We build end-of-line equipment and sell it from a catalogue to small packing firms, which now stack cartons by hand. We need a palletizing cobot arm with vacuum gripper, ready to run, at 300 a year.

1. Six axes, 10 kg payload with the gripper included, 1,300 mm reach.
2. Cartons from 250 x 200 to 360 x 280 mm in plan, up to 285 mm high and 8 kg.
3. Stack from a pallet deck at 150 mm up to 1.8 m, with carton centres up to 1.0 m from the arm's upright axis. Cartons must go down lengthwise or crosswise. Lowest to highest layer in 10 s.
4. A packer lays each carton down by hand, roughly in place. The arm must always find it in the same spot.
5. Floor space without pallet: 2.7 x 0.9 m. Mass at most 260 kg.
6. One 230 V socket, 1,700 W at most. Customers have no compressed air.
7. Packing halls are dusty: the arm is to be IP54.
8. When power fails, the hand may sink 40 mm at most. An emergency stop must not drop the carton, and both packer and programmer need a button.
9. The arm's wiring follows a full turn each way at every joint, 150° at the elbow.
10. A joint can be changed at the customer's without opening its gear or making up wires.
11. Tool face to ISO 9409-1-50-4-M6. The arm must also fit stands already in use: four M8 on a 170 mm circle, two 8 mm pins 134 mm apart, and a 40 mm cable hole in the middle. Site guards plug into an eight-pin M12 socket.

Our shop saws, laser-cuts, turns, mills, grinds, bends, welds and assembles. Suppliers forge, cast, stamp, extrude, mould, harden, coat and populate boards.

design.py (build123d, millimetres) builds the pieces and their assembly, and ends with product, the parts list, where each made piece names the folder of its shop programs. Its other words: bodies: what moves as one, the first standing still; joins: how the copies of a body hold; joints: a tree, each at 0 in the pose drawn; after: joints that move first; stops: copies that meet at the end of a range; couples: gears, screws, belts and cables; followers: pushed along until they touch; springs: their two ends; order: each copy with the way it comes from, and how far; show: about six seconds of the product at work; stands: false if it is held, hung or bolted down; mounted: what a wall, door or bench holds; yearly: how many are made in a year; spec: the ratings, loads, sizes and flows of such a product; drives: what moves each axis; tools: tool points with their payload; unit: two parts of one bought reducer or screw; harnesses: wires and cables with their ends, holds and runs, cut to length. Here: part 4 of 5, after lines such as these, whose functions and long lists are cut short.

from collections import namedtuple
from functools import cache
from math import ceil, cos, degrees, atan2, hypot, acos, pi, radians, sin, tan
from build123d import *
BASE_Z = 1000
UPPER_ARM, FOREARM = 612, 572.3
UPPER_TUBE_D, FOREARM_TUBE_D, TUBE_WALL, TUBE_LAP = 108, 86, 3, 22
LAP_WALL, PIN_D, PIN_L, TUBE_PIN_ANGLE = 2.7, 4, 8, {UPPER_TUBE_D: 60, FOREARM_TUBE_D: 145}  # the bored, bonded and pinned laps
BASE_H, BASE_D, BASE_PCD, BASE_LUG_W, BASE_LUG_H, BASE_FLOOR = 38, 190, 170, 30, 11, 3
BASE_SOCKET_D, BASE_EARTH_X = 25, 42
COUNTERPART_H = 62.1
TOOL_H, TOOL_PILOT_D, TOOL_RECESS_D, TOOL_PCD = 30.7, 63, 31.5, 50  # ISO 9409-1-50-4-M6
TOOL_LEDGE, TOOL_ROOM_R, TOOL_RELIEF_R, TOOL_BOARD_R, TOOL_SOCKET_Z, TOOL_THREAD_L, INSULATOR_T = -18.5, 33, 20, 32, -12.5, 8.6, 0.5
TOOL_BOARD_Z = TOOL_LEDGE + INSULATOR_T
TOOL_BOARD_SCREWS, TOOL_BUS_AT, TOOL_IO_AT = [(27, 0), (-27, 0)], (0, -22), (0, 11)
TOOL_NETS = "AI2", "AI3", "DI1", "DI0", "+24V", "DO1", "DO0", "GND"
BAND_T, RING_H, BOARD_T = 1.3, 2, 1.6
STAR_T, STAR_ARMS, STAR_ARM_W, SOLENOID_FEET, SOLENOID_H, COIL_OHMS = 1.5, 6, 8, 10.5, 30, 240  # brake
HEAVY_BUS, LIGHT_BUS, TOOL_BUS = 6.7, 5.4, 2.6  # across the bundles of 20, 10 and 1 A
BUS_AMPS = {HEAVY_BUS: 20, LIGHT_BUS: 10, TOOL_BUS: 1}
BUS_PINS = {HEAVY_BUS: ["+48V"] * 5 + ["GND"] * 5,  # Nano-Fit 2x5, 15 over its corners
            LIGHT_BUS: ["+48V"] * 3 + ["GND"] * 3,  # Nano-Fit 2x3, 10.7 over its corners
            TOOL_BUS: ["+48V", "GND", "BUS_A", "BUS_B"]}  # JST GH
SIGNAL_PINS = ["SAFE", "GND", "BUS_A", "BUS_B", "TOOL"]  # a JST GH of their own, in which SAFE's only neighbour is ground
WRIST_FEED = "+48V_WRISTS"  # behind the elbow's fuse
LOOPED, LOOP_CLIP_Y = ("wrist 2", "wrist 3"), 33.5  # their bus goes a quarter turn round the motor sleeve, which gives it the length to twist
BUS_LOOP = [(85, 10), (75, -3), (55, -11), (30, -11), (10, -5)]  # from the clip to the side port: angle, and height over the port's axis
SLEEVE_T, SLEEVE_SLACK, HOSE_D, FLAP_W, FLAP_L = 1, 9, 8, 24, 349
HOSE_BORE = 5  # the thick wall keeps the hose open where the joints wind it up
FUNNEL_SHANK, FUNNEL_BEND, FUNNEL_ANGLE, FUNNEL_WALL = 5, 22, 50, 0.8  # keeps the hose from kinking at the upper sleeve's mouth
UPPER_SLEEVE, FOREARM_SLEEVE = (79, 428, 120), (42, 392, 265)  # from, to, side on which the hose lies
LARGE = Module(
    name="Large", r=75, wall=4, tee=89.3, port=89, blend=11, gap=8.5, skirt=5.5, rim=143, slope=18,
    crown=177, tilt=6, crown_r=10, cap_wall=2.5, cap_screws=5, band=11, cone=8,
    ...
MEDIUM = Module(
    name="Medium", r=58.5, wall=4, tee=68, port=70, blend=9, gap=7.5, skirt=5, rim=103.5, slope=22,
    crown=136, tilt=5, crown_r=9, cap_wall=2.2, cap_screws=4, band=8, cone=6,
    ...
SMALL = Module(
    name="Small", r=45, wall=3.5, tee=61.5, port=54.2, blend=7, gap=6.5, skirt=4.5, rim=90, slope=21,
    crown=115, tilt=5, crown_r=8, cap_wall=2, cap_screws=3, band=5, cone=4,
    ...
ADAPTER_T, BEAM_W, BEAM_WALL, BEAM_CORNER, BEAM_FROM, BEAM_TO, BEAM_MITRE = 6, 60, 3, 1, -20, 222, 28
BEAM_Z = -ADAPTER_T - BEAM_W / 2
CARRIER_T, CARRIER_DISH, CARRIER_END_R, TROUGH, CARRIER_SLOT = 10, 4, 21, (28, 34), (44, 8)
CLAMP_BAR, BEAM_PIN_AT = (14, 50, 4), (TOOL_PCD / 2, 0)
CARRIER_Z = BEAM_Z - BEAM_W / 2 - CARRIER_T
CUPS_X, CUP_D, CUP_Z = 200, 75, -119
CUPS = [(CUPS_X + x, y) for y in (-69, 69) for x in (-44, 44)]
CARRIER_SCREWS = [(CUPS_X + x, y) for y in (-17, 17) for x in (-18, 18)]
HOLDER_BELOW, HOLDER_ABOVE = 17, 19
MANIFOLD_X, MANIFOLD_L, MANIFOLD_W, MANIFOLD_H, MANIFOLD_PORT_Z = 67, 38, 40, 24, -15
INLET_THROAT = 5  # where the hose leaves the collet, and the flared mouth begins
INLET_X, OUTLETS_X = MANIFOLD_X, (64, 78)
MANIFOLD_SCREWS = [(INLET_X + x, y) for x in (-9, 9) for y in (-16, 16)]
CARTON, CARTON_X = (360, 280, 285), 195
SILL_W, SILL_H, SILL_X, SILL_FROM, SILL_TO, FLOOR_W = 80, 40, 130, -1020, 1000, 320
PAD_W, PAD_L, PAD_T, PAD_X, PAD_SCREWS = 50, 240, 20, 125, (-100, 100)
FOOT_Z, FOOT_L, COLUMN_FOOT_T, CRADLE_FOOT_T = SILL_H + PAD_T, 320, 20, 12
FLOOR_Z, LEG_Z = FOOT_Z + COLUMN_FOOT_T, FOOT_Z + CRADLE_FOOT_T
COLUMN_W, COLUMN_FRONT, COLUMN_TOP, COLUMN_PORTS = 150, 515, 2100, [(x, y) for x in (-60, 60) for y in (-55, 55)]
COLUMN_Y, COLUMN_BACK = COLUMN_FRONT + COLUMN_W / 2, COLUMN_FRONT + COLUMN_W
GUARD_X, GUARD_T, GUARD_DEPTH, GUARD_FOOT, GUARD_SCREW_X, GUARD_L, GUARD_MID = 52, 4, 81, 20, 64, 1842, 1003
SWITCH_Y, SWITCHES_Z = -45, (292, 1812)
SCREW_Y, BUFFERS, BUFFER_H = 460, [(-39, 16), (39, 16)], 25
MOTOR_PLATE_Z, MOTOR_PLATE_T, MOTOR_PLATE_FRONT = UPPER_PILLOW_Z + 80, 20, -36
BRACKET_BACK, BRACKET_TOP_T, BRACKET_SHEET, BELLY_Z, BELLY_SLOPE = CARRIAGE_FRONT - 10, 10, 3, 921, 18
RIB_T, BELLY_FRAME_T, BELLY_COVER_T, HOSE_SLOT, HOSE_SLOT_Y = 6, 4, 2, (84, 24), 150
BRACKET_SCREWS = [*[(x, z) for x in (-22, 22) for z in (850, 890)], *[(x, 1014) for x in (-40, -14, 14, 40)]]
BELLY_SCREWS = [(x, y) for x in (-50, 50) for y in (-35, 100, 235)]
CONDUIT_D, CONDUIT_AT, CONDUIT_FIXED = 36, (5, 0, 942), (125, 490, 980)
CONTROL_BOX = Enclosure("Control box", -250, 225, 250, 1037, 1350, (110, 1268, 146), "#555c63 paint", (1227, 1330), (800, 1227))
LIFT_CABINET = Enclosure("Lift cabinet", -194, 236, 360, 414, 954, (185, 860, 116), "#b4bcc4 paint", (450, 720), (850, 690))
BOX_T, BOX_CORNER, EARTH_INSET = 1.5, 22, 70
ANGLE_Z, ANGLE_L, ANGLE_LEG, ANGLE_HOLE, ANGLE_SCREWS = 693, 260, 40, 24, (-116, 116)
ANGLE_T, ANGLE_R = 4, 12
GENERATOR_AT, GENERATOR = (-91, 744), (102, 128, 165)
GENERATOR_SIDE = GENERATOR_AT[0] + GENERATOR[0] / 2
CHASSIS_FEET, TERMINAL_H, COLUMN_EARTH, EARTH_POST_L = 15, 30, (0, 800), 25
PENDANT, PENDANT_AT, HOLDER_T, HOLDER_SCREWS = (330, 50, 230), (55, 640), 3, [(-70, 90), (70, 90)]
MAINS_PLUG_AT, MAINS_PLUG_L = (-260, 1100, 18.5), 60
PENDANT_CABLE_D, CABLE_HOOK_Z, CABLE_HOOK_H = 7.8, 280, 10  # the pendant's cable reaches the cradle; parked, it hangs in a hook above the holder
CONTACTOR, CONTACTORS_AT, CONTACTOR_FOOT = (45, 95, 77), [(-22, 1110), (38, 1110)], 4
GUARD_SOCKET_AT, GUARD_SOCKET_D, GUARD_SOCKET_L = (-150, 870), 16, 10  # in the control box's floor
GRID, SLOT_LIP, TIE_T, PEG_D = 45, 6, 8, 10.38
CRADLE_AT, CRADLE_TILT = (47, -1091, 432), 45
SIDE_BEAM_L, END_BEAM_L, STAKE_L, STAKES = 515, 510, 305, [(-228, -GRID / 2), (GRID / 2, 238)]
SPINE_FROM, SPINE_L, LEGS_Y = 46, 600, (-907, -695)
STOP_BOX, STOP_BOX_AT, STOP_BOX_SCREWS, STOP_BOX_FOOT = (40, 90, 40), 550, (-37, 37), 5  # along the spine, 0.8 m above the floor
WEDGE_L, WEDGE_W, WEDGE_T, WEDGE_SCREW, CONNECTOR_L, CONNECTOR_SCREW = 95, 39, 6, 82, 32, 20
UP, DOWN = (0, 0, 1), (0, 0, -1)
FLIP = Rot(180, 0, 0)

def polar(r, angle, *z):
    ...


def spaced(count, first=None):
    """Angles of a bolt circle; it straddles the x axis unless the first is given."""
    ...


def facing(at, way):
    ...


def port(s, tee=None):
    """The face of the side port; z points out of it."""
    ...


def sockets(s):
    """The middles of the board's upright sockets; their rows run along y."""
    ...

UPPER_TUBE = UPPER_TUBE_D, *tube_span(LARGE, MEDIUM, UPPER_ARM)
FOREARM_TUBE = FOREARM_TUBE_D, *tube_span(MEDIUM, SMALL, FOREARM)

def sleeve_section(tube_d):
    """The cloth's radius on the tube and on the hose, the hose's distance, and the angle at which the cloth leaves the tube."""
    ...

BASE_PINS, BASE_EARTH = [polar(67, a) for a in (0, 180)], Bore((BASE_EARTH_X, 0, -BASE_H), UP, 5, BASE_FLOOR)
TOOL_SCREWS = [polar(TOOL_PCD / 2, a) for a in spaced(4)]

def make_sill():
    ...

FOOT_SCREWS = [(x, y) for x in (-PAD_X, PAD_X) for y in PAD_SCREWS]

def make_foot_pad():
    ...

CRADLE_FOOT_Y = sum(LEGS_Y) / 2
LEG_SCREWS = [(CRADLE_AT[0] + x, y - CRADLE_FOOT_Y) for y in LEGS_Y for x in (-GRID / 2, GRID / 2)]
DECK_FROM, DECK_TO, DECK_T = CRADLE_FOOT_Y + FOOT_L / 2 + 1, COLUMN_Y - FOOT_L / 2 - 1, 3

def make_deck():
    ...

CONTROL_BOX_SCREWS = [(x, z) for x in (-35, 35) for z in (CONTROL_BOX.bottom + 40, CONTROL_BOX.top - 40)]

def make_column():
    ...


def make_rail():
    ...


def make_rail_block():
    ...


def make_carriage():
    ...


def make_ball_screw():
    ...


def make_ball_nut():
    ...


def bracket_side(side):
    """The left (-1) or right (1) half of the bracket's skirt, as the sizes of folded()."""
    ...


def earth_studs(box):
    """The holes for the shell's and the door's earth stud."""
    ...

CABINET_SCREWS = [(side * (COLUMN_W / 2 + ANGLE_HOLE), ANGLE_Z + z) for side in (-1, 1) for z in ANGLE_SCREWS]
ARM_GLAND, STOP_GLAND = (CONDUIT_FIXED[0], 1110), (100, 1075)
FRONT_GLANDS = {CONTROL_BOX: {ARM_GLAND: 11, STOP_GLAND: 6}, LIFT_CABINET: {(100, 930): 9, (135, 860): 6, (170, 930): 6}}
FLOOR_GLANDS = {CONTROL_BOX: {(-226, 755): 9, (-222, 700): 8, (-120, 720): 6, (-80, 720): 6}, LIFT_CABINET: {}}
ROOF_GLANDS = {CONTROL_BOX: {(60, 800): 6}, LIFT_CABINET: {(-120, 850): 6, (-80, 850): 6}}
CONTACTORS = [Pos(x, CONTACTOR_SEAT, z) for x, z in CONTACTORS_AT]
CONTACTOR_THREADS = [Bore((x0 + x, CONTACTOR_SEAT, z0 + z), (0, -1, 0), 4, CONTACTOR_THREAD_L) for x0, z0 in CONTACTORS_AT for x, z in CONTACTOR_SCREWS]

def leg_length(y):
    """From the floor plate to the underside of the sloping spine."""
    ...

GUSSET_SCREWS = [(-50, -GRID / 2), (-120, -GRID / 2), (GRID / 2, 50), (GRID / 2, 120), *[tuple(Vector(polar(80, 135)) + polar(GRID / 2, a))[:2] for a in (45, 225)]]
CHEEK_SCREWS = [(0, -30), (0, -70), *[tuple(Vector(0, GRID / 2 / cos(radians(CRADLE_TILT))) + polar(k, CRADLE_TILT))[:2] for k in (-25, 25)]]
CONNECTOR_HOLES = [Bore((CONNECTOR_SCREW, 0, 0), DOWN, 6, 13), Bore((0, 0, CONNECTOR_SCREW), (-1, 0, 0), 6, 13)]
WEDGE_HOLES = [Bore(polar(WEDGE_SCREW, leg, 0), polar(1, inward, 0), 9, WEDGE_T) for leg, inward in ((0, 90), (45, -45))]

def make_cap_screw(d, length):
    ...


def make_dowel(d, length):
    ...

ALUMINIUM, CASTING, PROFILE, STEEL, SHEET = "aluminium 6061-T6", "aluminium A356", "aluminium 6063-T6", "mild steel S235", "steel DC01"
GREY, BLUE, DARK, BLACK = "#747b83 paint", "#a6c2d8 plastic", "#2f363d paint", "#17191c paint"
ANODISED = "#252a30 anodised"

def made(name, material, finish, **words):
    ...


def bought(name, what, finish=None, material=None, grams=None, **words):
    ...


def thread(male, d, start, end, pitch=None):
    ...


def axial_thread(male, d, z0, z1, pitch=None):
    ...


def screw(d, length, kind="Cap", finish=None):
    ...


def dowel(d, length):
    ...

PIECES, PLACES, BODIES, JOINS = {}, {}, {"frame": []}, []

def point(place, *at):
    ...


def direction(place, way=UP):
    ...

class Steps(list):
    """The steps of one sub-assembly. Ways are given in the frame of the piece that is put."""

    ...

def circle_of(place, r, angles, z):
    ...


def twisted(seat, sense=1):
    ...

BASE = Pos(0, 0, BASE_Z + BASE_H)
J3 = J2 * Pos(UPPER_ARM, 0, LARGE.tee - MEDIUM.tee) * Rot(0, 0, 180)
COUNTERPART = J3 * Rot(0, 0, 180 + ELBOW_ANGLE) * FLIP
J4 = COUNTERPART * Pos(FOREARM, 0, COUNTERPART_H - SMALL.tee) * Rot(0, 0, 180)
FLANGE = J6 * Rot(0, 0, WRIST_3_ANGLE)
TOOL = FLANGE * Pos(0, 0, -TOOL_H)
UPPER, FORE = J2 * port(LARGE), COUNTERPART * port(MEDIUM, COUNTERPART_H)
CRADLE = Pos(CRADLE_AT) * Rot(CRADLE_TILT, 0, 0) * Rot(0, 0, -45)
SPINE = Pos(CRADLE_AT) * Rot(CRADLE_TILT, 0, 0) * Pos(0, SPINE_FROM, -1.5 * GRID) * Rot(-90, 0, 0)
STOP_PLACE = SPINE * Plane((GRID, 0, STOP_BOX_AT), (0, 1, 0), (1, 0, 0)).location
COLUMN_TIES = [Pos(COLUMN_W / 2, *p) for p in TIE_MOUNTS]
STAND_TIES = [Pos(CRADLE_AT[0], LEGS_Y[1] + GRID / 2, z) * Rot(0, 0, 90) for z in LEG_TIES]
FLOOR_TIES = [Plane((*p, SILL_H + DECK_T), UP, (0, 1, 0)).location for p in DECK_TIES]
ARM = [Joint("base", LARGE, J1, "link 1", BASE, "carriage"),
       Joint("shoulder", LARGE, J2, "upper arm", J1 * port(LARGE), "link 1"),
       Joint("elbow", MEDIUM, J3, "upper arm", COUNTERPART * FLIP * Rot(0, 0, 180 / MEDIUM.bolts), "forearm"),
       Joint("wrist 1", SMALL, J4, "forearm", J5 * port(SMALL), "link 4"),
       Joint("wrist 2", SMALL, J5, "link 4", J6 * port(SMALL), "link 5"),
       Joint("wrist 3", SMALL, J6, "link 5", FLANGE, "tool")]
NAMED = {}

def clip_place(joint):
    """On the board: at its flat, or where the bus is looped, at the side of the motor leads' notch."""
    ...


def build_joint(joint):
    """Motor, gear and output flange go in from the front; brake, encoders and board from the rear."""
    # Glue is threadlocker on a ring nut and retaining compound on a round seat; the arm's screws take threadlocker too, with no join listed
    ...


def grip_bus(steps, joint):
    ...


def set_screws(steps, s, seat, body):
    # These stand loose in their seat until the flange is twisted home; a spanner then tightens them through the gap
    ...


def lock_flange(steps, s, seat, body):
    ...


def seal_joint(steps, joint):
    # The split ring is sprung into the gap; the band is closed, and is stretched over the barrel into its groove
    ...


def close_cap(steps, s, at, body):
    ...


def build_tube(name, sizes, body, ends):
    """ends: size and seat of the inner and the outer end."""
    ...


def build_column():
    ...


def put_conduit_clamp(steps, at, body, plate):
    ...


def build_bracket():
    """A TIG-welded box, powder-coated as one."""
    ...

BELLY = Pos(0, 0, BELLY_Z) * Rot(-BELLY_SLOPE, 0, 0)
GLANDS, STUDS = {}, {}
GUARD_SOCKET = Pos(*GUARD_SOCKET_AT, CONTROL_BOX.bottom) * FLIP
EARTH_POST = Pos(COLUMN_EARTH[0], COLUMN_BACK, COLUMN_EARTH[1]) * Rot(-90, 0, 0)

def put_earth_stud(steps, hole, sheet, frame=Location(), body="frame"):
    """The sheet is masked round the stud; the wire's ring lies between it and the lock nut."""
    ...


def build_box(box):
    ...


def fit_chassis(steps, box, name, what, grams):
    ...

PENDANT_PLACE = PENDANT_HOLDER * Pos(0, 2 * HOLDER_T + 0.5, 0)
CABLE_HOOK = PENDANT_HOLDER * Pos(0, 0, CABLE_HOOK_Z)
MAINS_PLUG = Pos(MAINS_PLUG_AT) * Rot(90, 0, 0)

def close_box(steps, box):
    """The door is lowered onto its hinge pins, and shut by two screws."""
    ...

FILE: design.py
def build_cradle():
    steps = Steps()
    side = CRADLE * Plane((0, -GRID / 2, -GRID), UP, (-1, 0, 0)).location
    end = CRADLE * Plane((GRID / 2, -GRID, -GRID), UP, (0, 1, 0)).location
    under = CRADLE * Pos(0, 0, -2 * GRID)
    nut = bought("Slot nut", "T-slot nut M8, slot 10", "zinc steel", "steel", 15, threads=axial_thread(False, 8, -2, -12.3))
    caps = [bought(f"End cap {GRID * k}", f"profile end cap {GRID * k} x {GRID}", finish, "PA6", 7 * k) for k, finish in ((1, "#6f7b86 plastic"), (2, "black plastic"))]

    side_beam = steps.put(made("Cradle side beam", PROFILE, "aluminium"), side, "frame")
    end_beam = steps.put(made("Cradle end beam", PROFILE, "aluminium"), end, "frame", (0, 1, 0), 30)
    steps.put(screw(12, 60), [end * facing((x, GRID / 2 - 14, GRID / 2), (0, 1, 0)) for x in (-GRID / 2, GRID / 2)], "frame", UP, 90)
    for k, p in enumerate(GUSSET_SCREWS[:4]):
        steps.put(nut, under * Pos(*p) * Rot(0, 0, 90 * (k < 2)) * FLIP, "frame", (0, -1, 0), 520)
    bolt = bought("Central bolt", "central bolt M12 x 30 for slot 10", "zinc steel", "steel", 30, threads=axial_thread(True, 12, -SLOT_LIP - 2, -30))
    tapped = [thread(False, 6, *(Vector(h.at) + Vector(h.along) * depth for depth in (2, 12.3))) for h in CONNECTOR_HOLES]
    connector = bought("Inner connector", "inner corner connector for slot 10", "zinc steel", "steel", 75, threads=tapped)
    for (x, y), beam, angle in zip(STAKES, (side, end), (180, 270)):
        post = Steps()
        stake = post.put(made("Cradle stake", PROFILE, "aluminium"), CRADLE * Pos(x, y, 0), "frame")
        post.put(bolt, CRADLE * Pos(x, y, -SLOT_LIP) * FLIP, "frame", UP, 40)
        corner = CRADLE * Pos(x, y, 0) * Rot(0, 0, angle) * Pos(GRID / 2, 0, 0)
        grubs = [corner * facing(h.at, -Vector(h.along)) * Pos(0, 0, 10 - h.depth) for h in CONNECTOR_HOLES]
        post.put(connector, corner, "frame", DOWN, 50)
        post.put(screw(6, 10, "Set"), grubs[1], "frame", UP, 20)
        post.put(caps[0], CRADLE * Pos(x, y, STAKE_L), "frame", UP, 20, (stake, "press"))
        steps.put_group(stake.lower(), post, direction(beam), 350)
        steps.put(screw(6, 10, "Set"), grubs[0], "frame", UP, 20)
    wedge = CRADLE * Pos(0, GRID / cos(radians(45)), -1.5 * GRID) * Rot(0, 0, 90)
    wedge_seats = [wedge * Plane(h.at, UP, h.along).location for h in WEDGE_HOLES]
    steps.put(nut, wedge_seats[0], "frame", (0, 1, 0), END_BEAM_L)
    steps.put(caps[1], side * Pos(0, 0, SIDE_BEAM_L), "frame", UP, 20, (side_beam, "press"))
    steps.put(caps[1], end * FLIP, "frame", UP, 20, (end_beam, "press"))
    steps.put(made("Cradle gusset", STEEL, "zinc steel"), under * Pos(0, 0, -TIE_T), "frame", DOWN, 20)
    steps.put(screw(8, 20, "Button"), [under * Pos(*p, -TIE_T) * FLIP for p in GUSSET_SCREWS[:4]], "frame", UP, 30)

    stand = Steps()
    cheeks = [Plane((CRADLE_AT[0] + GRID, y, LEG_Z + leg_length(y)), (0, 1, 0), (1, 0, 0)).location for y in LEGS_Y]
    stand.put(made("Cradle spine", PROFILE, "aluminium"), SPINE, "frame")
    stand.put(nut, [under * Pos(*p) * Rot(0, 0, 45) * FLIP for p in GUSSET_SCREWS[4:]], "frame", (0, 1, 0), 70)
    stand.put(nut, wedge_seats[1], "frame", (0, 1, 0), WEDGE_L + 20)
    for cheek in cheeks:
        for p in CHEEK_SCREWS[2:]:
            stand.put(nut, cheek * Pos(*p) * Rot(0, 0, CRADLE_TILT - 90), "frame", (0, 1, 0), SPINE_L)
    for name, y, cheek in zip(("front", "rear"), LEGS_Y, cheeks):
        stand.put(made("Cradle cheek", STEEL, "zinc steel"), cheek, "frame", UP, 20)
        stand.put(screw(8, 20, "Button"), [cheek * Pos(*p, TIE_T) for p in CHEEK_SCREWS[2:]], "frame", UP, 30)
        leg = Steps()
        leg.put(made(f"Cradle {name} leg", PROFILE, "aluminium"), Pos(CRADLE_AT[0], y, LEG_Z), "frame")
        for p in CHEEK_SCREWS[:2]:
            leg.put(nut, cheek * Pos(*p), "frame", (0, -1, 0), leg_length(y))
        stand.put_group(f"{name} leg", leg, DOWN, 120)
        stand.put(screw(8, 20, "Button"), [cheek * Pos(*p, TIE_T) for p in CHEEK_SCREWS[:2]], "frame", UP, 30)
    stand.put_group("cradle corner", steps, direction(SPINE, DOWN), 120)
    stand.put(screw(8, 20, "Button"), [under * Pos(*p, -TIE_T) * FLIP for p in GUSSET_SCREWS[4:]], "frame", UP, 20)
    stand.put(bought("Corner bracket", "die-cast corner bracket, 45 degrees, for slot 10", "aluminium", "aluminium", 130), wedge, "frame")
    for seat in wedge_seats:
        stand.put(screw(8, 16, "Button"), seat * Pos(0, 0, WEDGE_T), "frame", path=[[20 * v for v in direction(seat)], [100 * v for v in direction(wedge)]])
    fixings = [STOP_PLACE * Pos(0, y) for y in STOP_BOX_SCREWS]
    for fixing in fixings:
        stand.put(bought("Slot nut M5", "T-slot nut M5, slot 10", "zinc steel", "steel", 17, threads=axial_thread(False, 5, -2, -12.3)), fixing, "frame", (0, 1, 0), 120)
    station = "emergency stop switch in a yellow box, with two positively opening contacts and an M12 socket"
    stand.put_unit([(bought("Stop box", station, "#e3b81c plastic", "PA6", 110), "frame"), (bought("Cradle stop button", station, "#c0281e plastic", "PA6", 30), "frame")], STOP_PLACE)
    stand.put(screw(5, 16), [fixing * Pos(0, 0, STOP_BOX_FOOT) for fixing in fixings], "frame")
    stand.put("Tie mount", STAND_TIES, "frame", (1, 0, 0), 20, ("Cradle rear leg-1", "glue"))
    stand.put(made("Cradle foot", STEEL, DARK), Pos(0, CRADLE_FOOT_Y, FOOT_Z), "frame", DOWN, 30)
    stand.put(screw(12, 40), [Pos(x, CRADLE_FOOT_Y + y, FOOT_Z) * FLIP for x, y in LEG_SCREWS], "frame")
    return stand


CARRIER = TOOL * Pos(0, 0, CARRIER_Z)
MANIFOLD = TOOL * Pos(0, 0, -ADAPTER_T - BEAM_WALL)
ELBOWS = [CARRIER * Pos(x, y, HOLDER_ABOVE) * Rot(0, 0, 180 - (15 if x < CUPS_X else 32) * y / abs(y)) for x, y in CUPS]
OUTLETS = [MANIFOLD * Pos(OUTLETS_X[x < CUPS_X], y / abs(y) * MANIFOLD_W / 2, MANIFOLD_PORT_Z) * Rot(-90 * y / abs(y), 0, 0) for x, y in CUPS]


def build_gripper(steps):
    steps.put(dowel(6, 10), TOOL * Pos(0, TOOL_PCD / 2, -5), "tool", DOWN, 20, ("Tool flange-1", "press"))
    adapter = steps.put(made("Gripper adapter", ALUMINIUM, ANODISED), TOOL, "tool", DOWN, 20)
    steps.put(dowel(PIN_D, PIN_L), MANIFOLD * Pos(*BEAM_PIN_AT), "tool", DOWN, 20, (adapter, "press"))
    beam, cups = Steps(), Steps()
    beam.put(made("Lattice beam", ALUMINIUM, ANODISED), TOOL * Pos(0, 0, BEAM_Z), "tool")
    plugged = Steps()
    plugged.put(made("Manifold", ALUMINIUM, ANODISED), MANIFOLD, "tool")
    plug = bought("Gallery plug", "taper plug DIN 906 M8 x 1, with sealant", "zinc steel", "steel", 2, threads=axial_thread(True, 8, 0, -8, 1))
    plugged.put(plug, MANIFOLD * facing((MANIFOLD_X - MANIFOLD_L / 2, 0, MANIFOLD_PORT_Z), (-1, 0, 0)), "tool", UP, 20)
    beam.put_group("manifold", plugged, direction(TOOL, (-1, 0, 0)), 150)
    beam.put(screw(3, 8, "Button"), [MANIFOLD * Pos(*p, BEAM_WALL) for p in MANIFOLD_SCREWS], "tool", UP, 20)
    beam.put(bought("Inlet fitting", f"ball-bearing rotary push-in fitting M10 x 1 taper, with sealant and flared mouth, for hose {HOSE_D}", "black plastic", "brass", 35, threads=axial_thread(True, 10, -BEAM_WALL, -9, 1)),
             MANIFOLD * Pos(INLET_X, 0, BEAM_WALL), "tool")
    for outlet in OUTLETS:
        beam.put(bought("Outlet fitting", "push-in fitting M8 x 1 taper, with sealant, for hose 6", "black plastic", "brass", 6, threads=axial_thread(True, 8, 0, -6, 1)), outlet, "tool", UP, 30)
    steps.put_group("gripper beam", beam, direction(TOOL, DOWN), 30)
    steps.put(screw(6, 16, finish="zinc steel"), [MANIFOLD * Pos(*p) * FLIP for p in TOOL_SCREWS], "tool", UP, 90)

    cups.put(made("Cup carrier", ALUMINIUM, ANODISED), CARRIER, "tool")
    cups.put(made("Cup holder", ALUMINIUM, ANODISED), [CARRIER * Pos(*p) for p in CUPS], "tool", DOWN, 30)
    knob = bought("Holder nut", "fluted clamping nut M16 x 1.5", "black plastic", "PA6-GF30", 8, threads=axial_thread(False, 16, 0, 12.5, 1.5))
    cups.put(knob, [CARRIER * Pos(*p, CARRIER_T - CARRIER_DISH) for p in CUPS], "tool", UP, 30)
    cup = f"bellows suction cup {CUP_D}, polyurethane, with soft lip and sealed M10 x 1 fitting"
    parts = [bought("Cup fitting", cup, "aluminium", "aluminium", 9, threads=axial_thread(True, 10, 0, 7, 1)),
             bought("Cup bellows", cup, "#0c6b57 plastic", "TPU", 26), bought("Cup lip", cup, "#d2a92c plastic", "TPU", 9)]
    for p in CUPS:
        cups.put_unit([(part, "tool") for part in parts], CARRIER * Pos(*p, -HOLDER_BELOW), DOWN, 20)
    steps.put_group("cups", cups, direction(TOOL, DOWN), 40)
    for x, _ in CARRIER_SCREWS[:2]:
        steps.put(made("Clamp bar", ALUMINIUM, ANODISED), CARRIER * Pos(x, 0, CARRIER_T + BEAM_WALL), "tool", (1, 0, 0), 90)
    steps.put(screw(6, 16, finish="zinc steel"), [CARRIER * Pos(*p, CARRIER_T + BEAM_WALL + CLAMP_BAR[2]) for p in CARRIER_SCREWS], "tool",
              path=[[20 * v for v in direction(TOOL)], [90 * v for v in direction(TOOL, (1, 0, 0))]])
    steps.put(bought("Elbow fitting", "push-in swivel elbow M10 x 1 taper, with sealant, for hose 6", "black plastic", "brass", 12, threads=axial_thread(True, 10, 0, -7, 1)), ELBOWS, "tool", UP, 60)

def build_all():
    steps = Steps()
    deck = steps.put(made("Deck", STEEL, DARK), Pos(0, (DECK_FROM + DECK_TO) / 2, SILL_H), "frame")
    for side in (-1, 1):
        sill = steps.put(made("Sill", STEEL, DARK), Pos(side * SILL_X, SILL_TO, SILL_H / 2) * Rot(90, 0, 0), "frame", (0, -1, 0), 30, (deck, "weld"))
        for y in (COLUMN_Y, CRADLE_FOOT_Y):
            steps.put(made("Foot pad", STEEL, DARK), Pos(side * PAD_X, y, SILL_H), "frame", UP, 30, (sill, "weld"))
    for k, pad in enumerate(PLACES["Foot pad"], 1):
        steps.put(dowel(8, 16), pad * Pos(0, 0, PAD_T - 8), "frame", UP, 20, (f"Foot pad-{k}", "press"))
    # Column and cradle come with their feet on, and are screwed down from above
    for name, unit, y, top, length in (("column", build_column(), COLUMN_Y, FLOOR_Z, 35), ("cradle", build_cradle(), CRADLE_FOOT_Y, LEG_Z, 30)):
        steps.put_group(name, unit, UP, 30)
        steps.put(screw(12, length), [Pos(0, y, top) * Pos(*p) for p in FOOT_SCREWS], "frame", UP, 45)
    steps.put("Tie mount", FLOOR_TIES, "frame", (1, 0, 0), 20, (deck, "glue"))

    for side, turn in ((1, FLIP), (-1, Rot(0, 0, 180))):
        angle = Pos(side * COLUMN_W / 2, COLUMN_BACK, ANGLE_Z) * turn
        steps.put(made("Cabinet angle", STEEL, BLACK), angle, "frame", (1, 0, 0), 30)
        steps.put(screw(6, 12, "Button"), [angle * facing((ANGLE_T, ANGLE_HOLE + 12, z), (1, 0, 0)) for z in ANGLE_SCREWS], "frame", UP, 50)
    steps.put_group("lift cabinet", build_box(LIFT_CABINET), (0, 1, 0), 60)
    steps.put(screw(6, 12, "Button"), [Pos(x, COLUMN_BACK - ANGLE_T, z) * Rot(90, 0, 0) for x, z in CABINET_SCREWS], "frame", UP, 300)
    steps.put(bought("Nut M6", "ISO4032 M6"), [facing((x, COLUMN_BACK + BOX_T, z), (0, 1, 0)) for x, z in CABINET_SCREWS], "frame", UP, 400)
    post = bought("Earth post", f"hexagon spacer M5 x {EARTH_POST_L}, male-female", "zinc steel", "steel", 11,
                  threads=axial_thread(True, 5, 0, -7) + axial_thread(False, 5, EARTH_POST_L, EARTH_POST_L - 8))
    steps.put(post, EARTH_POST, "frame", UP, 400)
    steps.put(screw(5, 8, "Button"), EARTH_POST * Pos(0, 0, EARTH_POST_L + 1), "frame", UP, 400)
    steps.put_group("control box", build_box(CONTROL_BOX), (0, 1, 0), 400)
    steps.put(screw(6, 12, "Button"), [facing((x, COLUMN_BACK + BOX_T, z), (0, 1, 0)) for x, z in CONTROL_BOX_SCREWS], "frame", UP, 300)
    fit_chassis(steps, LIFT_CABINET, "Lift drive", "lift servo drive 48 V 400 W with safe torque off, 230 V supply, fuse, fan, earth bar and mounting plate", 6000)
    fit_chassis(steps, CONTROL_BOX, "Arm controller", "robot controller 230 V 1300 W with fuses, supplies of 48 V 20 A (30 A for seconds) and 24 V, "
                "braking chopper at 52 V with its resistor, buffered two-channel safety relays with off-delay and guard input, "
                "buffer battery 48 V 2.5 Ah for 20 A, mains failure buzzer, fan, earth bar and mounting plate", 10300)
    steps.put(bought("Contactor", "safety contactor 60 V DC 40 A, with mirror contact and suppressed coil 24 V 5 W", "#8a9097 plastic", "PA6", 530), CONTACTORS, "frame", (0, 1, 0), 250)
    steps.put(screw(4, 12), [facing(h.at, (0, 1, 0)) * Pos(0, 0, CONTACTOR_FOOT) for h in CONTACTOR_THREADS], "frame", UP, 250)
    steps.put(bought("Mains plug", "moulded mains plug CEE 7/7, 16 A", "black plastic", "PVC", 60), MAINS_PLUG, "frame")

    steps.put_group("bracket", build_bracket(), (0, -1, 0), 40)
    steps.put(screw(8, 25), [Pos(x, BRACKET_BACK, z) * Rot(90, 0, 0) for x, z in BRACKET_SCREWS], "carriage", UP, 560)
    for side in (-1, 1):
        hanger, = bracket_side(side)[-1]
        steps.put(screw(5, 8, "Button"), facing(hanger.at, -Vector(hanger.along)), "carriage", UP, 20)
    trim = bought("Edge trim", "rubber edge trim for 10 mm plate", "black rubber", "rubber EPDM", 8)
    steps.put(trim, Pos(0, 0, BASE_Z - BRACKET_TOP_T), "carriage", join=("Bracket top-1", "press"), in_place="opened")

    base = Steps()
    flange = base.put(made("Base flange", ALUMINIUM, "aluminium"), BASE, "carriage")
    put_earth_stud(base, BASE_EARTH, flange, BASE, "carriage")
    socket = bought("Base socket", "panel socket Mini-Fit 2x5, with leads", "black plastic", "PA6", 12, threads=axial_thread(True, BASE_SOCKET_D, BASE_FLOOR, BASE_FLOOR + 6, 1.5))
    base.put(socket, Pos(0, 0, BASE_Z), "carriage", DOWN, 20)
    nut = bought("Socket nut", f"lock nut M{BASE_SOCKET_D} x 1.5", "black plastic", "PA6", 2, threads=axial_thread(False, BASE_SOCKET_D, 0, 5, 1.5))
    base.put(nut, Pos(0, 0, BASE_Z + BASE_FLOOR), "carriage", UP, 45)
    steps.put(dowel(8, 16), [Pos(*p, BASE_Z - 9) for p in BASE_PINS], "carriage", UP, 20, ("Bracket top-1", "press"))
    steps.put_group("base flange", base, UP, 30)
    steps.put(screw(8, 20, finish="zinc steel"), circle_of(Pos(0, 0, BASE_Z), BASE_PCD / 2, spaced(4), BASE_LUG_H), "carriage")
    put_conduit_clamp(steps, CONDUIT_AT, "carriage", RIB_T)

    tubes = {"elbow": ("Upper tube", UPPER_TUBE, [(LARGE, UPPER), (MEDIUM, J3 * port(MEDIUM))]),
             "wrist 1": ("Forearm tube", FOREARM_TUBE, [(MEDIUM, FORE), (SMALL, J4 * port(SMALL))])}
    for joint in ARM:
        s, module = joint.size, build_joint(joint)
        if s is LARGE:
            set_screws(steps, s, joint.seat, joint.output)
            steps.put_group(f"{joint.name} joint", module, direction(joint.seat), 40, turn=twisted(joint.seat))
            lock_flange(steps, s, joint.seat, joint.output)
            continue
        if joint.name in tubes:
            name, sizes, ends = tubes[joint.name]
            set_screws(steps, *ends[0], joint.body)
            steps.put_group(name.lower(), build_tube(name, sizes, joint.body, ends), direction(ends[0][1]), 40, turn=twisted(ends[0][1]))
            lock_flange(steps, *ends[0], joint.body)
        seat = joint.frame * port(s)
        set_screws(module, s, seat, joint.body)
        steps.put_group(f"{joint.name} joint", module, direction(seat, DOWN), 40, turn=twisted(seat, -1))
        lock_flange(steps, s, seat, joint.body)
        if s is MEDIUM:
            counterpart = Steps()
            counterpart.put(made("Elbow counterpart", CASTING, GREY), COUNTERPART, "forearm")
            set_screws(counterpart, s, joint.seat, "forearm")
            steps.put_group("elbow counterpart", counterpart, direction(joint.seat, DOWN), 40, turn=twisted(joint.seat, -1))
            lock_flange(steps, s, joint.seat, "forearm")

    tool = Steps()
    tool.put(made("Tool flange", ALUMINIUM, "aluminium"), FLANGE, "tool")
    tool.put(made("Tool board insulator", "PET", "white plastic"), FLANGE * Pos(0, 0, TOOL_LEDGE), "tool", UP, 30)
    tool.put(made("Tool board", "FR4", "green plastic"), FLANGE * Pos(0, 0, TOOL_BOARD_Z), "tool", UP, 30)
    tool.put(screw(3, 6, "Button"), [FLANGE * Pos(*p, TOOL_BOARD_Z + BOARD_T) for p in TOOL_BOARD_SCREWS], "tool", UP, 30)
    socket = bought("Tool socket", "panel socket M8, 8 pins, with leads", "chrome", "brass", 8, threads=axial_thread(True, 8, 0, -8, 1))
    tool.put(socket, FLANGE * facing((0, SMALL.r - 1, TOOL_SOCKET_Z), (0, 1, 0)), "tool", UP, 20)
    set_screws(tool, SMALL, FLANGE, "tool")
    steps.put_group("tool flange", tool, direction(FLANGE, DOWN), 40, turn=twisted(FLANGE, -1))
    lock_flange(steps, SMALL, FLANGE, "tool")

    for name, _, ends in tubes.values():  # these bands too are stretched on
        for (s, seat), end in zip(ends, ("inner", "outer")):
            body = "upper arm" if name == "Upper tube" else "forearm"
            steps.put(made(f"{s.name} tube band", "rubber NBR", "black rubber"), seat, body, join=(f"{name} {end} end-1", "press"), in_place="opened")
    for joint in ARM:
        grip_bus(steps, joint)
        seal_joint(steps, joint)
        close_cap(steps, joint.size, joint.frame, joint.body)
    close_cap(steps, MEDIUM, COUNTERPART * Pos(0, 0, COUNTERPART_H - MEDIUM.tee), "forearm")
    build_gripper(steps)
    # The sleeves are drawn tight by a hook-and-loop lap
    for name, seat, tube_d, span, body in (("Upper", UPPER, UPPER_TUBE_D, UPPER_SLEEVE, "upper arm"), ("Forearm", FORE, FOREARM_TUBE_D, FOREARM_SLEEVE, "forearm")):
        sleeve = steps.put(made(f"{name} sleeve", "fabric", "#30353b fabric"), seat * Rot(0, 0, span[2]), body, join=(f"{name} tube-1", "press"), in_place="wound")
        tube, _, distance, angle = sleeve_section(tube_d)
        lap = seat * Rot(0, 0, span[2] + angle) * Plane((tube + SLEEVE_T, -distance * sin(radians(angle)) / 2, span[0]), (0, 1, 0), (1, 0, 0)).location
        steps.put(made("Sleeve flap", "fabric", "#30353b fabric"), lap, body, UP, 20, (sleeve, "sew"))
    steps.put(bought("Hose funnel", f"bell-mouth bushing for hose {HOSE_D}", "black plastic", "PA6", 1.3),
              UPPER * Pos(polar(sleeve_section(UPPER_TUBE_D)[2], UPPER_SLEEVE[2], UPPER_SLEEVE[0])), "upper arm", DOWN, FUNNEL_SHANK + 1, ("Upper sleeve-1", "glue"))
    steps.put(made("Belly cover", STEEL, DARK), BELLY, "carriage", (0, sin(radians(BELLY_SLOPE)), -cos(radians(BELLY_SLOPE))), 40)
    steps.put(screw(5, 8, "Button"), [BELLY * Pos(*p) * FLIP for p in BELLY_SCREWS], "carriage", UP, 20)
    for box in (LIFT_CABINET, CONTROL_BOX):
        close_box(steps, box)
    pendant = "teach pendant with 12 inch touch screen and two-channel emergency stop"
    parts = [("Teach pendant", "#2f363d plastic", "ABS", 1200), ("Pendant screen", "black plastic", "glass", 270), ("Stop button", "#c0281e plastic", "PA6", 30)]
    case, *_ = steps.put_unit([(bought(name, pendant, *rest), "frame") for name, *rest in parts], PENDANT_PLACE, path=[[0, 0, 32], [0, 100, 0]])
    JOINS.append([case, "Pendant holder-1", "rests"])
    # Only the vacuum holds the carton to the gripper
    steps.put(bought("Carton", "carton 360 x 280 x 285", "#c99a6b paint", "card", 700, prop=True), TOOL * Pos(CARTON_X, 0, CUP_Z), "tool", (-1, 0, 0), 500)
    return steps


ORDER = build_all()


# ---------------------------------------------------------------- wiring and hoses

# 230 V, 7.5 A: the mains plug is the disconnect; from it to the controller's fuses and supplies, and on to the lift drive.
#   Each shell, each door, the column and the arm's base have their own earth wire.
# 48 V, held to 20 A: from the controller's supply through two contactors in series, back past the chopper, and to the base socket on three cores a pole;
#   then to base, shoulder and elbow on five fine wires a pole (J1, J2). SAFE and the RS-485 pair have plugs of their own (J5, J6).
#   A 10 A fuse on the elbow's board guards the wrists' three AWG22 wires a pole, and a 1 A fuse on wrist 3 the tool's one. The controller's chopper takes what braking feeds back.
#   Each drive board feeds its motor from a three-phase bridge (J3; 15, 12.5 or 4 A at the motor's rated torque), and reads both encoder rings with chips on its underside.
# SAFE, 48 V, 0.5 A: through the controller's safety relays to every brake coil (J4) and gate supply. The coils pull in one after the other. No motor can feed it.
# 24 V, 0.6 A: tool board to the tool socket. 24 V, 2.5 A: controller to the vacuum unit, with its valve output and switch input.
# 48 V, 8.5 A: lift drive to the lift motor, with brake and encoder in one cable; 24 V to the two limit switches.
# Stop, category 1: the buttons on pendant and cradle, and any on the guard socket, each open both channels of the safety relays. The motors brake to rest.
#   After 0.5 s each channel drops its own contactor, and both cut SAFE and the lift's torque. So the brake pins rise at standstill; the vacuum stays on.
#   The chopper then empties the rail, so a short from it to SAFE keeps nothing alive. If the mains fail, the controller's
#   battery feeds the rail, through the contactors, and SAFE for the same 0.5 s, and after that only the vacuum unit and the buzzer.
#   A reset needs both mirror contacts shut, and every board must read SAFE dead with the rail on, before SAFE is switched on.
# Guard socket: 24 V and two channels for the site's scanner, light curtain or door switch, and two for further buttons. Arm and lift run by themselves only while these are shut.

LENGTHS = {"Bus to base": [60, 50, 175], "Bus to shoulder": [60, 55, 185, 60, 50], "Bus to elbow": [60, 55, 570, 55, 50], "Bus to wrist 1": [50, 40, 724, 42, 34],
           "Bus to wrist 2": [45, 35, 182, 62, 60], "Bus to wrist 3": [45, 35, 182, 62, 60], "Bus to tool": [35, 118, 8], "Tool leads": [21],
           "Mains lead": [210, 1170], "Pendant cable": [240, 2150, 1700], "Cradle stop cable": [260, 345, 245, 425, 425, 390, 325, 385, 215, 240], "Guard leads": [195],
           "Rail feed": [95], "Rail link": [90], "Rail return": [95], "Contactor 1 leads": [75], "Contactor 2 leads": [75],
           "Lift supply": [225, 165, 250], "Lift signals": [225, 165, 250], "Vacuum unit cable": [100, 120], "Lift motor cable": [275, 382, 352, 245, 325],
           "Lower limit cable": [215, 292, 185, 275], "Upper limit cable": [245, 522, 260, 325], "Control box shell earth": [130], "Control box door earth": [260],
           "Lift cabinet shell earth": [130], "Lift cabinet door earth": [330], "Column earth": [230], "Base earth": [85],
           "Arm supply": [210, 235, 660, 1220, 39.5, 1620, 333, 560, 334, 1080],
           **{f"{j.name.capitalize()} motor leads": [{LARGE: 100, MEDIUM: 80, SMALL: 70}[j.size]] for j in ARM},
           **{f"{j.name.capitalize()} brake leads": [33] for j in ARM},
           **{f"Cup hose {k}": [100 if x < CUPS_X else 210] for k, (x, _) in enumerate(CUPS, 1)}}
PLUG_TOP = {"Mega-Fit": 28.8, "VH": 16.4, "Nano-Fit": 15.8, "GH": 7.7}
X_WAY, Y_WAY = (1, 0, 0), (0, 1, 0)


def end_on(copy, by, place, at, out, row=None, **words):
    return {"on": copy, "by": by, "at": point(place, *at), "out": direction(place, out), **({"row": direction(place, row)} if row else {}), **words}


def fixed_end(copy, by, at, out, row=X_WAY, **words):
    return end_on(copy, by, Location(), at, out, row, **words)


def socket_end(joint, name, **words):
    return {"board": NAMED[joint.name]["board"], "ref": f"J{list(sockets(joint.size)).index(name) + 1}", **words}


def harness(name, after, ends, runs, holds=None, **leads):
    """Puts the cut lengths between the ends and holds of the runs."""
    lengths, laid = iter(LENGTHS[name]), []
    for run in runs:
        run = run if isinstance(run, dict) else {"via": run}
        via = [word for stop in run["via"][:-1] for word in ([stop, next(lengths)] if isinstance(stop, str) else [list(stop)])]
        laid.append({**run, "via": [*via, run["via"][-1]]})
    return {"name": name, "after": after, "ends": ends, "holds": holds or {}, "runs": laid, **leads}


def arch(frame, start, end, z, rise=None):
    """Three points of an arch that stands on two places of the board; a half circle, unless its rise is given."""
    middle, half = (Vector(start) + end) / 2, (Vector(start) - end) / 2
    return [point(frame, *(middle + half * cos(radians(a)) + (0, 0, z + (rise or half.length) * sin(radians(a))))) for a in (45, 90, 135)]


def plug_top(s, plug):
    return s.board_z + BOARD_T + PLUG_TOP[plug]


def clip_eye(joint):
    return tuple(point(clip_place(joint), joint.size.clip_x, 0, 0)[:2])


def bus_hold(joint, socket):
    s = joint.size
    at = (0, 0, s.board_z + BOARD_T + 1) if socket == "tube" else (*clip_eye(joint), s.board_z + BOARD_T / 2)
    return {"by": NAMED[joint.name][socket], "at": point(joint.frame, *at), "along": direction(joint.frame), "after": NAMED[joint.name]["tube"]}


def tail_of(joint, socket, plug):
    """From a plug on the board to the bush or the clip."""
    s = joint.size
    at = sockets(s)[socket if plug == "Nano-Fit" else f"{socket} signals"]
    return arch(joint.frame, at, (0, 0) if socket == "tube" else clip_eye(joint), plug_top(s, plug), s.r / 8)


def way_from(joint, socket):
    """From the bush down the cable tube, or from the clip out of the side port."""
    s = joint.size
    if socket == "tube":
        return [point(joint.frame, 0, 0, z) for z in (s.seat_z, s.boss_z + 2)]
    if joint.name in LOOPED:
        return [point(joint.frame, *polar((s.sleeve_r + s.room_r) / 2, angle, s.tee + z)) for angle, z in BUS_LOOP]
    return [point(joint.frame, s.clip_x + 1, 0, s.deck_z), point(joint.frame, s.port - s.flange_t - 4, 0, s.tee)]


def bus_plugs(joint, socket, power, signals, hold):
    """The two plugs at one end of a bus harness, and their runs to the hold. They pass tube and board, so the harness is finished and tested beforehand."""
    keyed = "by the lead's way: from the clip to the sockets at the flat; a swap does no harm" if joint.name in LOOPED else "by the lead's length"
    ends = {end: socket_end(joint, name, keyed=keyed) for end, name in ((power, socket), (signals, f"{socket} signals"))}
    return ends, [[end, *tail_of(joint, socket, plug), hold] for end, plug in ((power, "Nano-Fit"), (signals, "GH"))]


def bus_wires(bundle, amps, fused=False, first_signal=("s", 0)):
    """Each pole is shared among fine-stranded silicone wires, of one size from the base to wrist 3. SAFE and the bus pair are thinner."""
    nets, colours = BUS_PINS[bundle], {"+48V": "red", "GND": "black", "SAFE": "orange", "BUS_A": "white", "BUS_B": "blue"}
    names, (end, skip) = {"+48V": f"{WRIST_FEED}>+48V"} if fused else {}, first_signal
    return [*[[names.get(net, net), f"a.{k}", f"b.{k}", f"AWG22 silicone {colours[net]}", round(amps / nets.count(net), 1)] for k, net in enumerate(nets, 1)],
            *[[net, f"{end}.{skip + k}", f"t.{k}", f"AWG26 silicone {colours[net]}", 0.5 if net == "SAFE" else 0.05]
              for k, net in enumerate(SIGNAL_PINS, 1) if net not in ("GND", "TOOL")]]


def arm_harnesses():
    base, shoulder, elbow, wrist_1, wrist_2, wrist_3 = ARM
    top, poles = BASE_Z + BASE_FLOOR + 6, len(BUS_PINS[HEAVY_BUS])
    leads = {str(k): polar(4, angle, top) for k, angle in enumerate(spaced(poles + 4), 1)}
    plugs, tails = bus_plugs(base, "tube", "b", "t", "h")
    yield harness("Bus to base", "@base joint", {"a": fixed_end("Base socket-1", "lead", (0, 0, top), UP, pins=leads), **plugs},
                  [*tails, {"via": ["h", *way_from(base, "tube"), "a"], "cover": "twisted"}], {"h": bus_hold(base, "tube")},
                  wires=bus_wires(HEAVY_BUS, BUS_AMPS[HEAVY_BUS], first_signal=("a", poles)))
    ends = {"a": fixed_end("Base socket-1", "lead", (4, 9, top), UP), "b": fixed_end(STUDS[BASE_EARTH], "ring M5", (BASE_EARTH_X, 0, BASE_Z + BASE_FLOOR), Y_WAY, UP)}
    yield harness("Base earth", "Socket nut-1", ends, [["a", (12, 28, top + 7), (28, 40, top), "b"]], wires=[["PE", "a.1", "b.1", "1 mm2 flex green-yellow"]])

    bend = [point(COUNTERPART, 0, 0, 25), point(COUNTERPART, 12, 0, 52), point(FORE, 0, 0, 0), point(FORE, 0, 0, FOREARM / 3)]
    hops = [(base, "port", [], shoulder, "tube", 20), (shoulder, "port", [point(UPPER, 0, 0, UPPER_ARM / 3)], elbow, "port", 20),
            (elbow, "tube", bend, wrist_1, "port", 9), (wrist_1, "tube", [], wrist_2, "port", 9), (wrist_2, "tube", [], wrist_3, "port", 5)]
    for first, leaves, between, second, enters, amps in hops:
        (near, near_tails), (far, far_tails) = bus_plugs(first, leaves, "a", "s", "g"), bus_plugs(second, enters, "b", "t", "h")
        trunk = {"via": ["g", *way_from(first, leaves), *between, *way_from(second, enters)[::-1], "h"], "cover": "twisted"}
        yield harness(f"Bus to {second.name}", f"@{second.name} joint", {**near, **far}, [*near_tails, trunk, *far_tails],
                      {"g": bus_hold(first, leaves), "h": bus_hold(second, enters)}, wires=bus_wires(first.size.bus[leaves], amps, first is elbow))
    pins = [("TOOL>+48V", "red", 0.4), ("GND", "black", 0.4), ("BUS_A", "white", 0.05), ("BUS_B", "blue", 0.05)]
    bead = {"by": "glue", "on": "Tool board-1", "at": point(FLANGE, 0, -8, TOOL_BOARD_Z + BOARD_T + 1.8), "along": direction(FLANGE, Y_WAY), "after": "Tool socket-1"}
    yield harness("Bus to tool", "@tool flange", {"a": socket_end(wrist_3, "tube signals", keyed="by the lead's length"),
                                                 "b": {"board": "Tool board-1", "ref": "J1", "after": "Tool socket-1"}},
                  [{"via": ["a", *tail_of(wrist_3, "tube", "GH"), "g", *way_from(wrist_3, "tube"), "h", "b"], "cover": "twisted"}], {"g": bus_hold(wrist_3, "tube"), "h": bead},
                  wires=[[net, f"a.{SIGNAL_PINS.index(net.split('>')[0]) + 1}", f"b.{k}", f"AWG26 silicone {colour}", amps] for k, (net, colour, amps) in enumerate(pins, 1)])
    yield harness("Tool leads", "Tool socket-1", {"a": {"board": "Tool board-1", "ref": "J2", "fitted_in_place": True},
                                                 "b": end_on("Tool socket-1", "lead", FLANGE, (0, SMALL.r - 9, TOOL_SOCKET_Z), (0, -1, 0), X_WAY, pitch=0.8)}, [["a", "b"]],
                  wires=[[net, f"a.{k + 1}", f"b.{k + 1}", f"AWG28 PTFE {colour}", 0.6 if net in ("+24V", "GND") else 0.1]
                         for k, (net, colour) in enumerate(zip(TOOL_NETS, ("white", "brown", "green", "yellow", "grey", "pink", "blue", "red")))])

    for joint in ARM:
        s, at, names, title = joint.size, sockets(joint.size), NAMED[joint.name], joint.name.capitalize()
        (gauge, r), colours = {LARGE: ("AWG16", 1.8), MEDIUM: ("AWG22", 1.8), SMALL: ("AWG22", 1.1)}[s], dict(zip("UVW", ("brown", "black", "grey")))
        mouth = joint.frame * Pos(0, s.lead_r, s.rear_z - 1.5)
        winding = end_on(names["stator"], "lead", mouth, (0, 0, 0), UP, pins={str(k): point(mouth, *polar(r, a, 0)) for k, a in enumerate(spaced(len(s.motor_pins)), 1)})
        yield harness(f"{title} motor leads", names["last"], {"a": winding, "b": socket_end(joint, "motor", fitted_in_place=True)},
                      [["a", point(joint.frame, 0, s.lead_r, s.board_z), *arch(joint.frame, (0, s.lead_r), at["motor"], plug_top(s, s.motor_plug)), "b"]],
                      wires=[[net, f"a.{k}", f"b.{k}", f"{gauge} silicone {colours[net]}", s.motor_amps / s.motor_pins.count(net)] for k, net in enumerate(s.motor_pins, 1)])
        coil = end_on(names["solenoid"], "lead", joint.frame, (-4, -s.pin_r, s.deck_z + SOLENOID_H), UP, Y_WAY, pitch=2)
        yield harness(f"{title} brake leads", names["last"], {"a": coil, "b": socket_end(joint, "brake")},
                      [["a", *arch(joint.frame, (-4, -s.pin_r), at["brake"], s.deck_z + SOLENOID_H + 3), "b"]],
                      wires=[["SAFE", "a.1", "b.1", "AWG26 silicone red", 0.2], ["BRAKE", "a.2", "b.2", "AWG26 silicone black", 0.2]])


def cable(kind, d, cores, start="a", end="b"):
    """cores: net, colour and amps, from pin 1 on."""
    return {"kind": kind, "d": d, "from": start, "to": end, **({"cores": [[net, str(k + 1), str(k + 1), *rest] for k, (net, *rest) in enumerate(cores)]} if cores else {})}


def gland(at):
    name, place = GLANDS[at]
    return {"by": name, "at": point(place, 0, 0, 15), "along": direction(place)}


def tie(mount, d):
    number = (COLUMN_TIES + STAND_TIES + FLOOR_TIES).index(mount) + 1
    return {"tie": f"Tie mount-{number}", "at": point(mount, 5 + d / 2, 0, 0), "along": direction(mount)}


def terminal(box, x, by, out=None):
    """A socket on the chassis's terminal rail, in reach from the door."""
    copy, out = ("Arm controller-1", out or DOWN) if box is CONTROL_BOX else ("Lift drive-1", out or UP)
    plug = dict(fitted_in_place=True, keyed="coding pins") if by != "ferrule" else {}
    return fixed_end(copy, by, (x, box.rail[0], box.rail[1] + TERMINAL_H * (out == UP)), out, **plug)


def signals(*nets):
    return [(net, colour, 0.1) for net, colour in zip(nets, ("brown", "blue", "black", "white", "grey", "pink", "green", "yellow"))]


def cabinet_harnesses():
    mains = lambda amps: [("L", "brown", amps), ("N", "blue", amps), ("PE", "green-yellow", 0)]
    supply, pendant, feed, link, fed, linked = *FLOOR_GLANDS[CONTROL_BOX], *ROOF_GLANDS[LIFT_CABINET]
    ends = {"a": terminal(CONTROL_BOX, -220, "pluggable 5.08 3"), "b": end_on("Mains plug-1", "mould", MAINS_PLUG, (0, 0, MAINS_PLUG_L), UP, X_WAY)}
    yield harness("Mains lead", "Mains plug-1", ends, [["a", "g", (-226, 790, 950), (-226, 839, 880), (-226, 885, 663), (-226, 885, 402), (-240, 900, 90), "b"]],
                  {"g": gland(supply)}, cables=[cable("3x1.5 cable", 8.8, mains(7.5))])
    ends = {"a": terminal(CONTROL_BOX, -185, "pluggable 3.81 8"),
            "b": end_on("Teach pendant-1", "M12 8", PENDANT_PLACE, (35 - PENDANT[0] / 2, PENDANT[1] / 2, 0), DOWN, X_WAY, after="Teach pendant-1")}
    hook = {"by": "Cable hook-1", "at": point(CABLE_HOOK, 0, CABLE_HOOK_H, 0), "along": X_WAY, "after": "Teach pendant-1"}
    run = ["a", "g", (-224, 722, 850), (-224, 738, 567), (-230, 790, 250), (-220, 910, 150), (-190, 1040, 260), (-170, 1090, 600), (-140, 1070, 850), "h",
           (250, 1060, 850), (280, 1060, 600), (230, 1060, 250), (90, 1060, 150), (-60, 1058, 280), "b"]
    yield harness("Pendant cable", "Arm controller-1", ends, [run], {"g": gland(pendant), "h": hook},
                  cables=[cable("8x0.25 screened cable", PENDANT_CABLE_D, signals("+24V", "0V", "STOP_1A", "STOP_1B", "STOP_2A", "STOP_2B", "DATA+", "DATA-"))])
    for name, at, to, by, lead in (("Lift supply", feed, fed, "pluggable 5.08 3", cable("3x0.75 cable", 5.8, mains(1.8))),
                                   ("Lift signals", link, linked, "pluggable 3.81 5", cable("5x0.25 cable", 5.6, signals("STO_1", "0V", "STO_2", "CAN_H", "CAN_L")))):
        drive = terminal(LIFT_CABINET, to[0], by)
        yield harness(name, "Arm controller-1", {"a": terminal(CONTROL_BOX, at[0], by), "b": drive}, [["a", "g", "h", "b"]], {"g": gland(at), "h": gland(to)}, cables=[lead])

    (x, y), = ROOF_GLANDS[CONTROL_BOX]
    ends = {"a": terminal(CONTROL_BOX, x, "pluggable 3.81 4", UP),
            "b": fixed_end("Vacuum generator-1", "M12 4", (GENERATOR_SIDE, y - 10, CONTROL_BOX.top + 100), X_WAY, Y_WAY)}
    yield harness("Vacuum unit cable", "Arm controller-1", ends, [["a", "g", "b"]], {"g": gland((x, y))},
                  cables=[cable("4x0.34 cable", 5.6, [("+24V", "brown", 2.5), ("SUCK", "white", 0.1), ("0V", "blue", 2.5), ("HELD", "black", 0.1)])])

    motor, lower, upper = FRONT_GLANDS[LIFT_CABINET]
    power = [*[(net, f"{colour} 1.5 mm2", 8.5) for net, colour in zip("UVW", ("brown", "black", "grey"))], ("PE", "green-yellow 1.5 mm2", 0)]
    # A hybrid servo cable, 4 x 1.5 with two screened pairs
    servo = cable("8x0.34 screened cable", 8.8, [*power, ("BRAKE+", "red", 0.3), ("BRAKE-", "blue", 0.3), ("ENCODER+", "white", 0.1), ("ENCODER-", "pink", 0.1)])
    sensor = cable("3x0.34 cable", 5.5, signals("+24V", "0V", "LIMIT"))
    tips = [(GUARD_X + GUARD_T + 26, COLUMN_FRONT + SWITCH_Y, z) for z in SWITCHES_Z]
    for name, copy, start, ties, at, by, lead in (("Lift motor cable", "Lift motor-1", (30, SCREW_Y, MOTOR_PLATE_Z + 135), COLUMN_TIES[:3], motor, "pluggable 5.08 8", servo),
                                                  ("Lower limit cable", "Limit switch-1", tips[0], COLUMN_TIES[3:5], lower, "pluggable 3.81 3", sensor),
                                                  ("Upper limit cable", "Limit switch-2", tips[1], COLUMN_TIES[5:7], upper, "pluggable 3.81 3", sensor)):
        holds = {**{f"t{k + 1}": tie(p, lead["d"]) for k, p in enumerate(ties)}, "g": gland(at)}
        yield harness(name, "Lift drive-1", {"a": fixed_end(copy, "mould", start, X_WAY, Y_WAY), "b": terminal(LIFT_CABINET, at[0], by)}, [["a", *holds, "b"]], holds, cables=[lead])

def stop_harnesses():
    """The 48 V rail through both contactors, their coils and mirror contacts, the cradle's button and the guard socket."""
    _, depth, h = CONTACTOR
    clamp = lambda k, x, y, side, **words: end_on(f"Contactor-{k + 1}", "ferrule", CONTACTORS[k], (x, y, side * h / 2), (0, 0, side), X_WAY, **words)
    pole = lambda k, side: clamp(k, -9, depth - 30, side)
    feed, back = (terminal(CONTROL_BOX, x - 18, "ferrule") for x, _ in CONTACTORS_AT)
    for name, net, a, b in (("Rail feed", "+48V_SUPPLY", feed, pole(0, 1)), ("Rail link", "+48V_LINK", pole(0, -1), pole(1, -1)), ("Rail return", "+48V", pole(1, 1), back)):
        yield harness(name, "Mains plug-1", {"a": a, "b": b}, [["a", "b"]], wires=[[net, "a.1", "b.1", "4 mm2 flex red", BUS_AMPS[HEAVY_BUS]]])
    loose = lambda *nets: [[net, f"a.{k}", f"b.{k}", f"AWG22 {colour}", 0.3] for k, (net, colour, _) in enumerate(signals(*nets), 1)]
    for k, (x, _) in enumerate(CONTACTORS_AT, 1):
        ends = {"a": terminal(CONTROL_BOX, x + 4, "pluggable 3.81 4"), "b": clamp(k - 1, 0, depth - 8, 1, pitch=6)}
        yield harness(f"Contactor {k} leads", "Mains plug-1", ends, [["a", "b"]], wires=loose(f"COIL_{k}", "0V", f"MIRROR_{k}A", f"MIRROR_{k}B"))

    loops = lambda name: [f"{name}_{channel}" for channel in ("1A", "1B", "2A", "2B")]
    lead = cable("4x0.34 cable", 5.6, signals(*loops("CRADLE_STOP")))
    holds = {**{f"t{k}": tie(mount, lead["d"]) for k, mount in enumerate(STAND_TIES + FLOOR_TIES + COLUMN_TIES[7:], 1)}, "g": gland(STOP_GLAND)}
    ends = {"a": end_on("Stop box-1", "M12 4", STOP_PLACE, (STOP_BOX[0] / 2, -18, STOP_BOX[2] / 2), X_WAY, Y_WAY), "b": terminal(CONTROL_BOX, 80, "pluggable 3.81 4")}
    yield harness("Cradle stop cable", "Mains plug-1", ends, [["a", *holds, "b"]], holds, cables=[lead])
    ends = {"a": terminal(CONTROL_BOX, GUARD_SOCKET_AT[0], "pluggable 3.81 8"),
            "b": end_on("Guard socket-1", "lead", GUARD_SOCKET, (0, 0, -GUARD_SOCKET_L), DOWN, X_WAY, pitch=1.6)}
    yield harness("Guard leads", "Mains plug-1", ends, [["a", "b"]], wires=loose("+24V", "0V", "GUARD_1", "GUARD_2", *loops("SITE_STOP")))


def earth_harnesses():
    """From each rail's earth terminals to the stud of its shell and to that of its door, and from the lift cabinet's to the column."""
    wires = [["PE", "a.1", "b.1", "2.5 mm2 flex green-yellow"]]
    for box, chassis in ((CONTROL_BOX, "Arm controller-1"), (LIFT_CABINET, "Lift drive-1")):
        for k, (sheet, hole, out) in enumerate(zip(("shell", "door"), earth_studs(box), (UP, (-1, 0, 0)))):
            ends = {"a": terminal(box, box.right - 25 - 20 * k, "ferrule", DOWN),
                    "b": fixed_end(STUDS[hole], "ring M5", Vector(hole.at) + Vector(hole.along) * BOX_T, out, hole.along)}
            yield harness(f"{box.name} {sheet} earth", chassis, ends, [["a", "b"]], wires=wires)
    ends = {"a": terminal(LIFT_CABINET, COLUMN_EARTH[0], "ferrule"), "b": end_on("Earth post-1", "ring M5", EARTH_POST, (0, 0, EARTH_POST_L), (0, -1, 0), UP)}
    yield harness("Column earth", "Lift drive-1", ends, [["a", "b"]], wires=wires)


def supply_harness():
    """The arm's cable and the vacuum hose share the conduit; the hose goes on under the two sleeves to the gripper."""
    # Base and shoulder wind up 1320 of hose in their full turns. They draw it through the lined slot from a reserve loop in the bracket
    reserve = [(10, 50, 975), (35, 130, 975), (40, 260, 975), (35, 350, 950), (20, 380, 890), (5, 335, 845), (0, 250, 870), (0, 180, 925), (5, 160, 995)]
    base_loop = [(40, 190, 1070), (110, 270, 1090), (80, 360, 1110), (-20, 320, 1140), (-110, 205, 1175), (-185, 65, 1215), (-214, -27, 1245), (-218, -68, 1248)]
    elbow_loop = [(-235, -400, 1516), (-204, -420, 1586), (-100, -570, 1580), (-69, -600, 1518)]
    wrist_loop = [(-175, -1030, 1315), (-255, -1085, 1265), (-320, -1110, 1185), (-375, -1150, 1105), (-410, -1245, 1070), (-390, -1200, 990),
                  (-310, -1160, 1045), (-240, -1185, 1125), (-200, -1135, 1105)]
    holds = {"g": gland(ARM_GLAND), "fixed": {"by": "Conduit clamp-1", "at": CONDUIT_FIXED, "along": UP},
             "moving": {"by": "Conduit clamp-2", "at": CONDUIT_AT, "along": UP, "after": "Conduit clamp-2"}}
    for name, seat, tube_d, (z0, z1, side) in (("Upper", UPPER, UPPER_TUBE_D, UPPER_SLEEVE), ("Forearm", FORE, FOREARM_TUBE_D, FOREARM_SLEEVE)):
        for mouth, z in (("in", z0 + 8), ("out", z1 - 8)):
            holds[f"{name.lower()} {mouth}"] = {"by": f"{name} sleeve-1", "at": point(seat, *polar(sleeve_section(tube_d)[2], side, z)), "along": direction(seat),
                                                 "after": f"{name} sleeve-1"}
    ends = {"a": terminal(CONTROL_BOX, CONDUIT_FIXED[0], "pluggable 5.08 10"),
            "b": fixed_end("Base socket-1", "Mini-Fit 2x5", (0, 0, BASE_Z - 8), DOWN, after="Base socket-1"),
            "pump": fixed_end("Vacuum generator-1", "fitting", (GENERATOR_SIDE, GENERATOR_AT[1] - 24, CONTROL_BOX.top + 50), X_WAY, None),
            "gripper": end_on("Inlet fitting-1", "fitting", MANIFOLD, (INLET_X, 0, BEAM_WALL + INLET_THROAT), UP, after="Forearm sleeve-1")}
    runs = [["a", "g", "fixed"], ["pump", (70, 715, 1400), (140, 640, 1380), (135, 510, 1200), "fixed"],
            {"via": ["fixed", (125, 446, 673), (110, 380, 560), (65, 215, 516), (20, 64, 600), (15, 28, 754), "moving"], "cover": "conduit 26"}, ["moving", "b"],
            ["moving", *reserve, *base_loop, "upper in", "upper out", *elbow_loop, "forearm in", "forearm out", *wrist_loop, "gripper"]]
    poles = [(net, colour, round(BUS_AMPS[HEAVY_BUS] / 3, 1)) for net, colour in (("+48V", "red"), ("GND", "black")) for _ in range(3)]
    cores = [*poles, ("PE", "green-yellow", 0), ("SAFE", "orange 0.25 mm2", 0.5), ("BUS_A", "white 0.25 mm2", 0.05), ("BUS_B", "blue 0.25 mm2", 0.05)]
    hose = cable(f"black plasticised PA hose {HOSE_D}x{HOSE_BORE}", HOSE_D, (), "pump", "gripper")
    return harness("Arm supply", "@base flange", ends, runs, holds, cables=[cable("10x1 screened robot cable", 10.8, cores), hose])


def cup_hoses():
    for k, (outlet, elbow) in enumerate(zip(OUTLETS, ELBOWS), 1):
        ends = {"a": end_on(f"Outlet fitting-{k}", "fitting", outlet, (0, 0, 13), UP), "b": end_on(f"Elbow fitting-{k}", "fitting", elbow, (20, 0, 14), X_WAY)}
        yield harness(f"Cup hose {k}", "Elbow fitting-4", ends, [["a", "b"]], cables=[cable("black PU hose", 6, ())])


HARNESSES = [*arm_harnesses(), *cabinet_harnesses(), *stop_harnesses(), *earth_harnesses(), supply_harness(), *cup_hoses()]


def copies(name, piece):
    return [place * piece for place in PLACES[name]]


if __name__ == "__main__":
    assembly = Compound(children=[
        *copies("Deck", make_deck()),  # Deck
        *copies("Sill", make_sill()),  # Sill
        *copies("Foot pad", make_foot_pad()),  # Foot pad
        *copies("Dowel 8x16", make_dowel(8, 16)),  # Dowel 8x16
        *copies("Column", make_column()),  # Column
        *copies("Rail", make_rail()),  # Rail
        *copies("Rail block", make_rail_block()),  # Rail block
        *copies("Cap screw M4x20", make_cap_screw(4, 20)),  # Cap screw M4x20
        *copies("Carriage", make_carriage()),  # Carriage
        *copies("Ball screw", make_ball_screw()),  # Ball screw
        *copies("Ball nut", make_ball_nut()),  # Ball nut
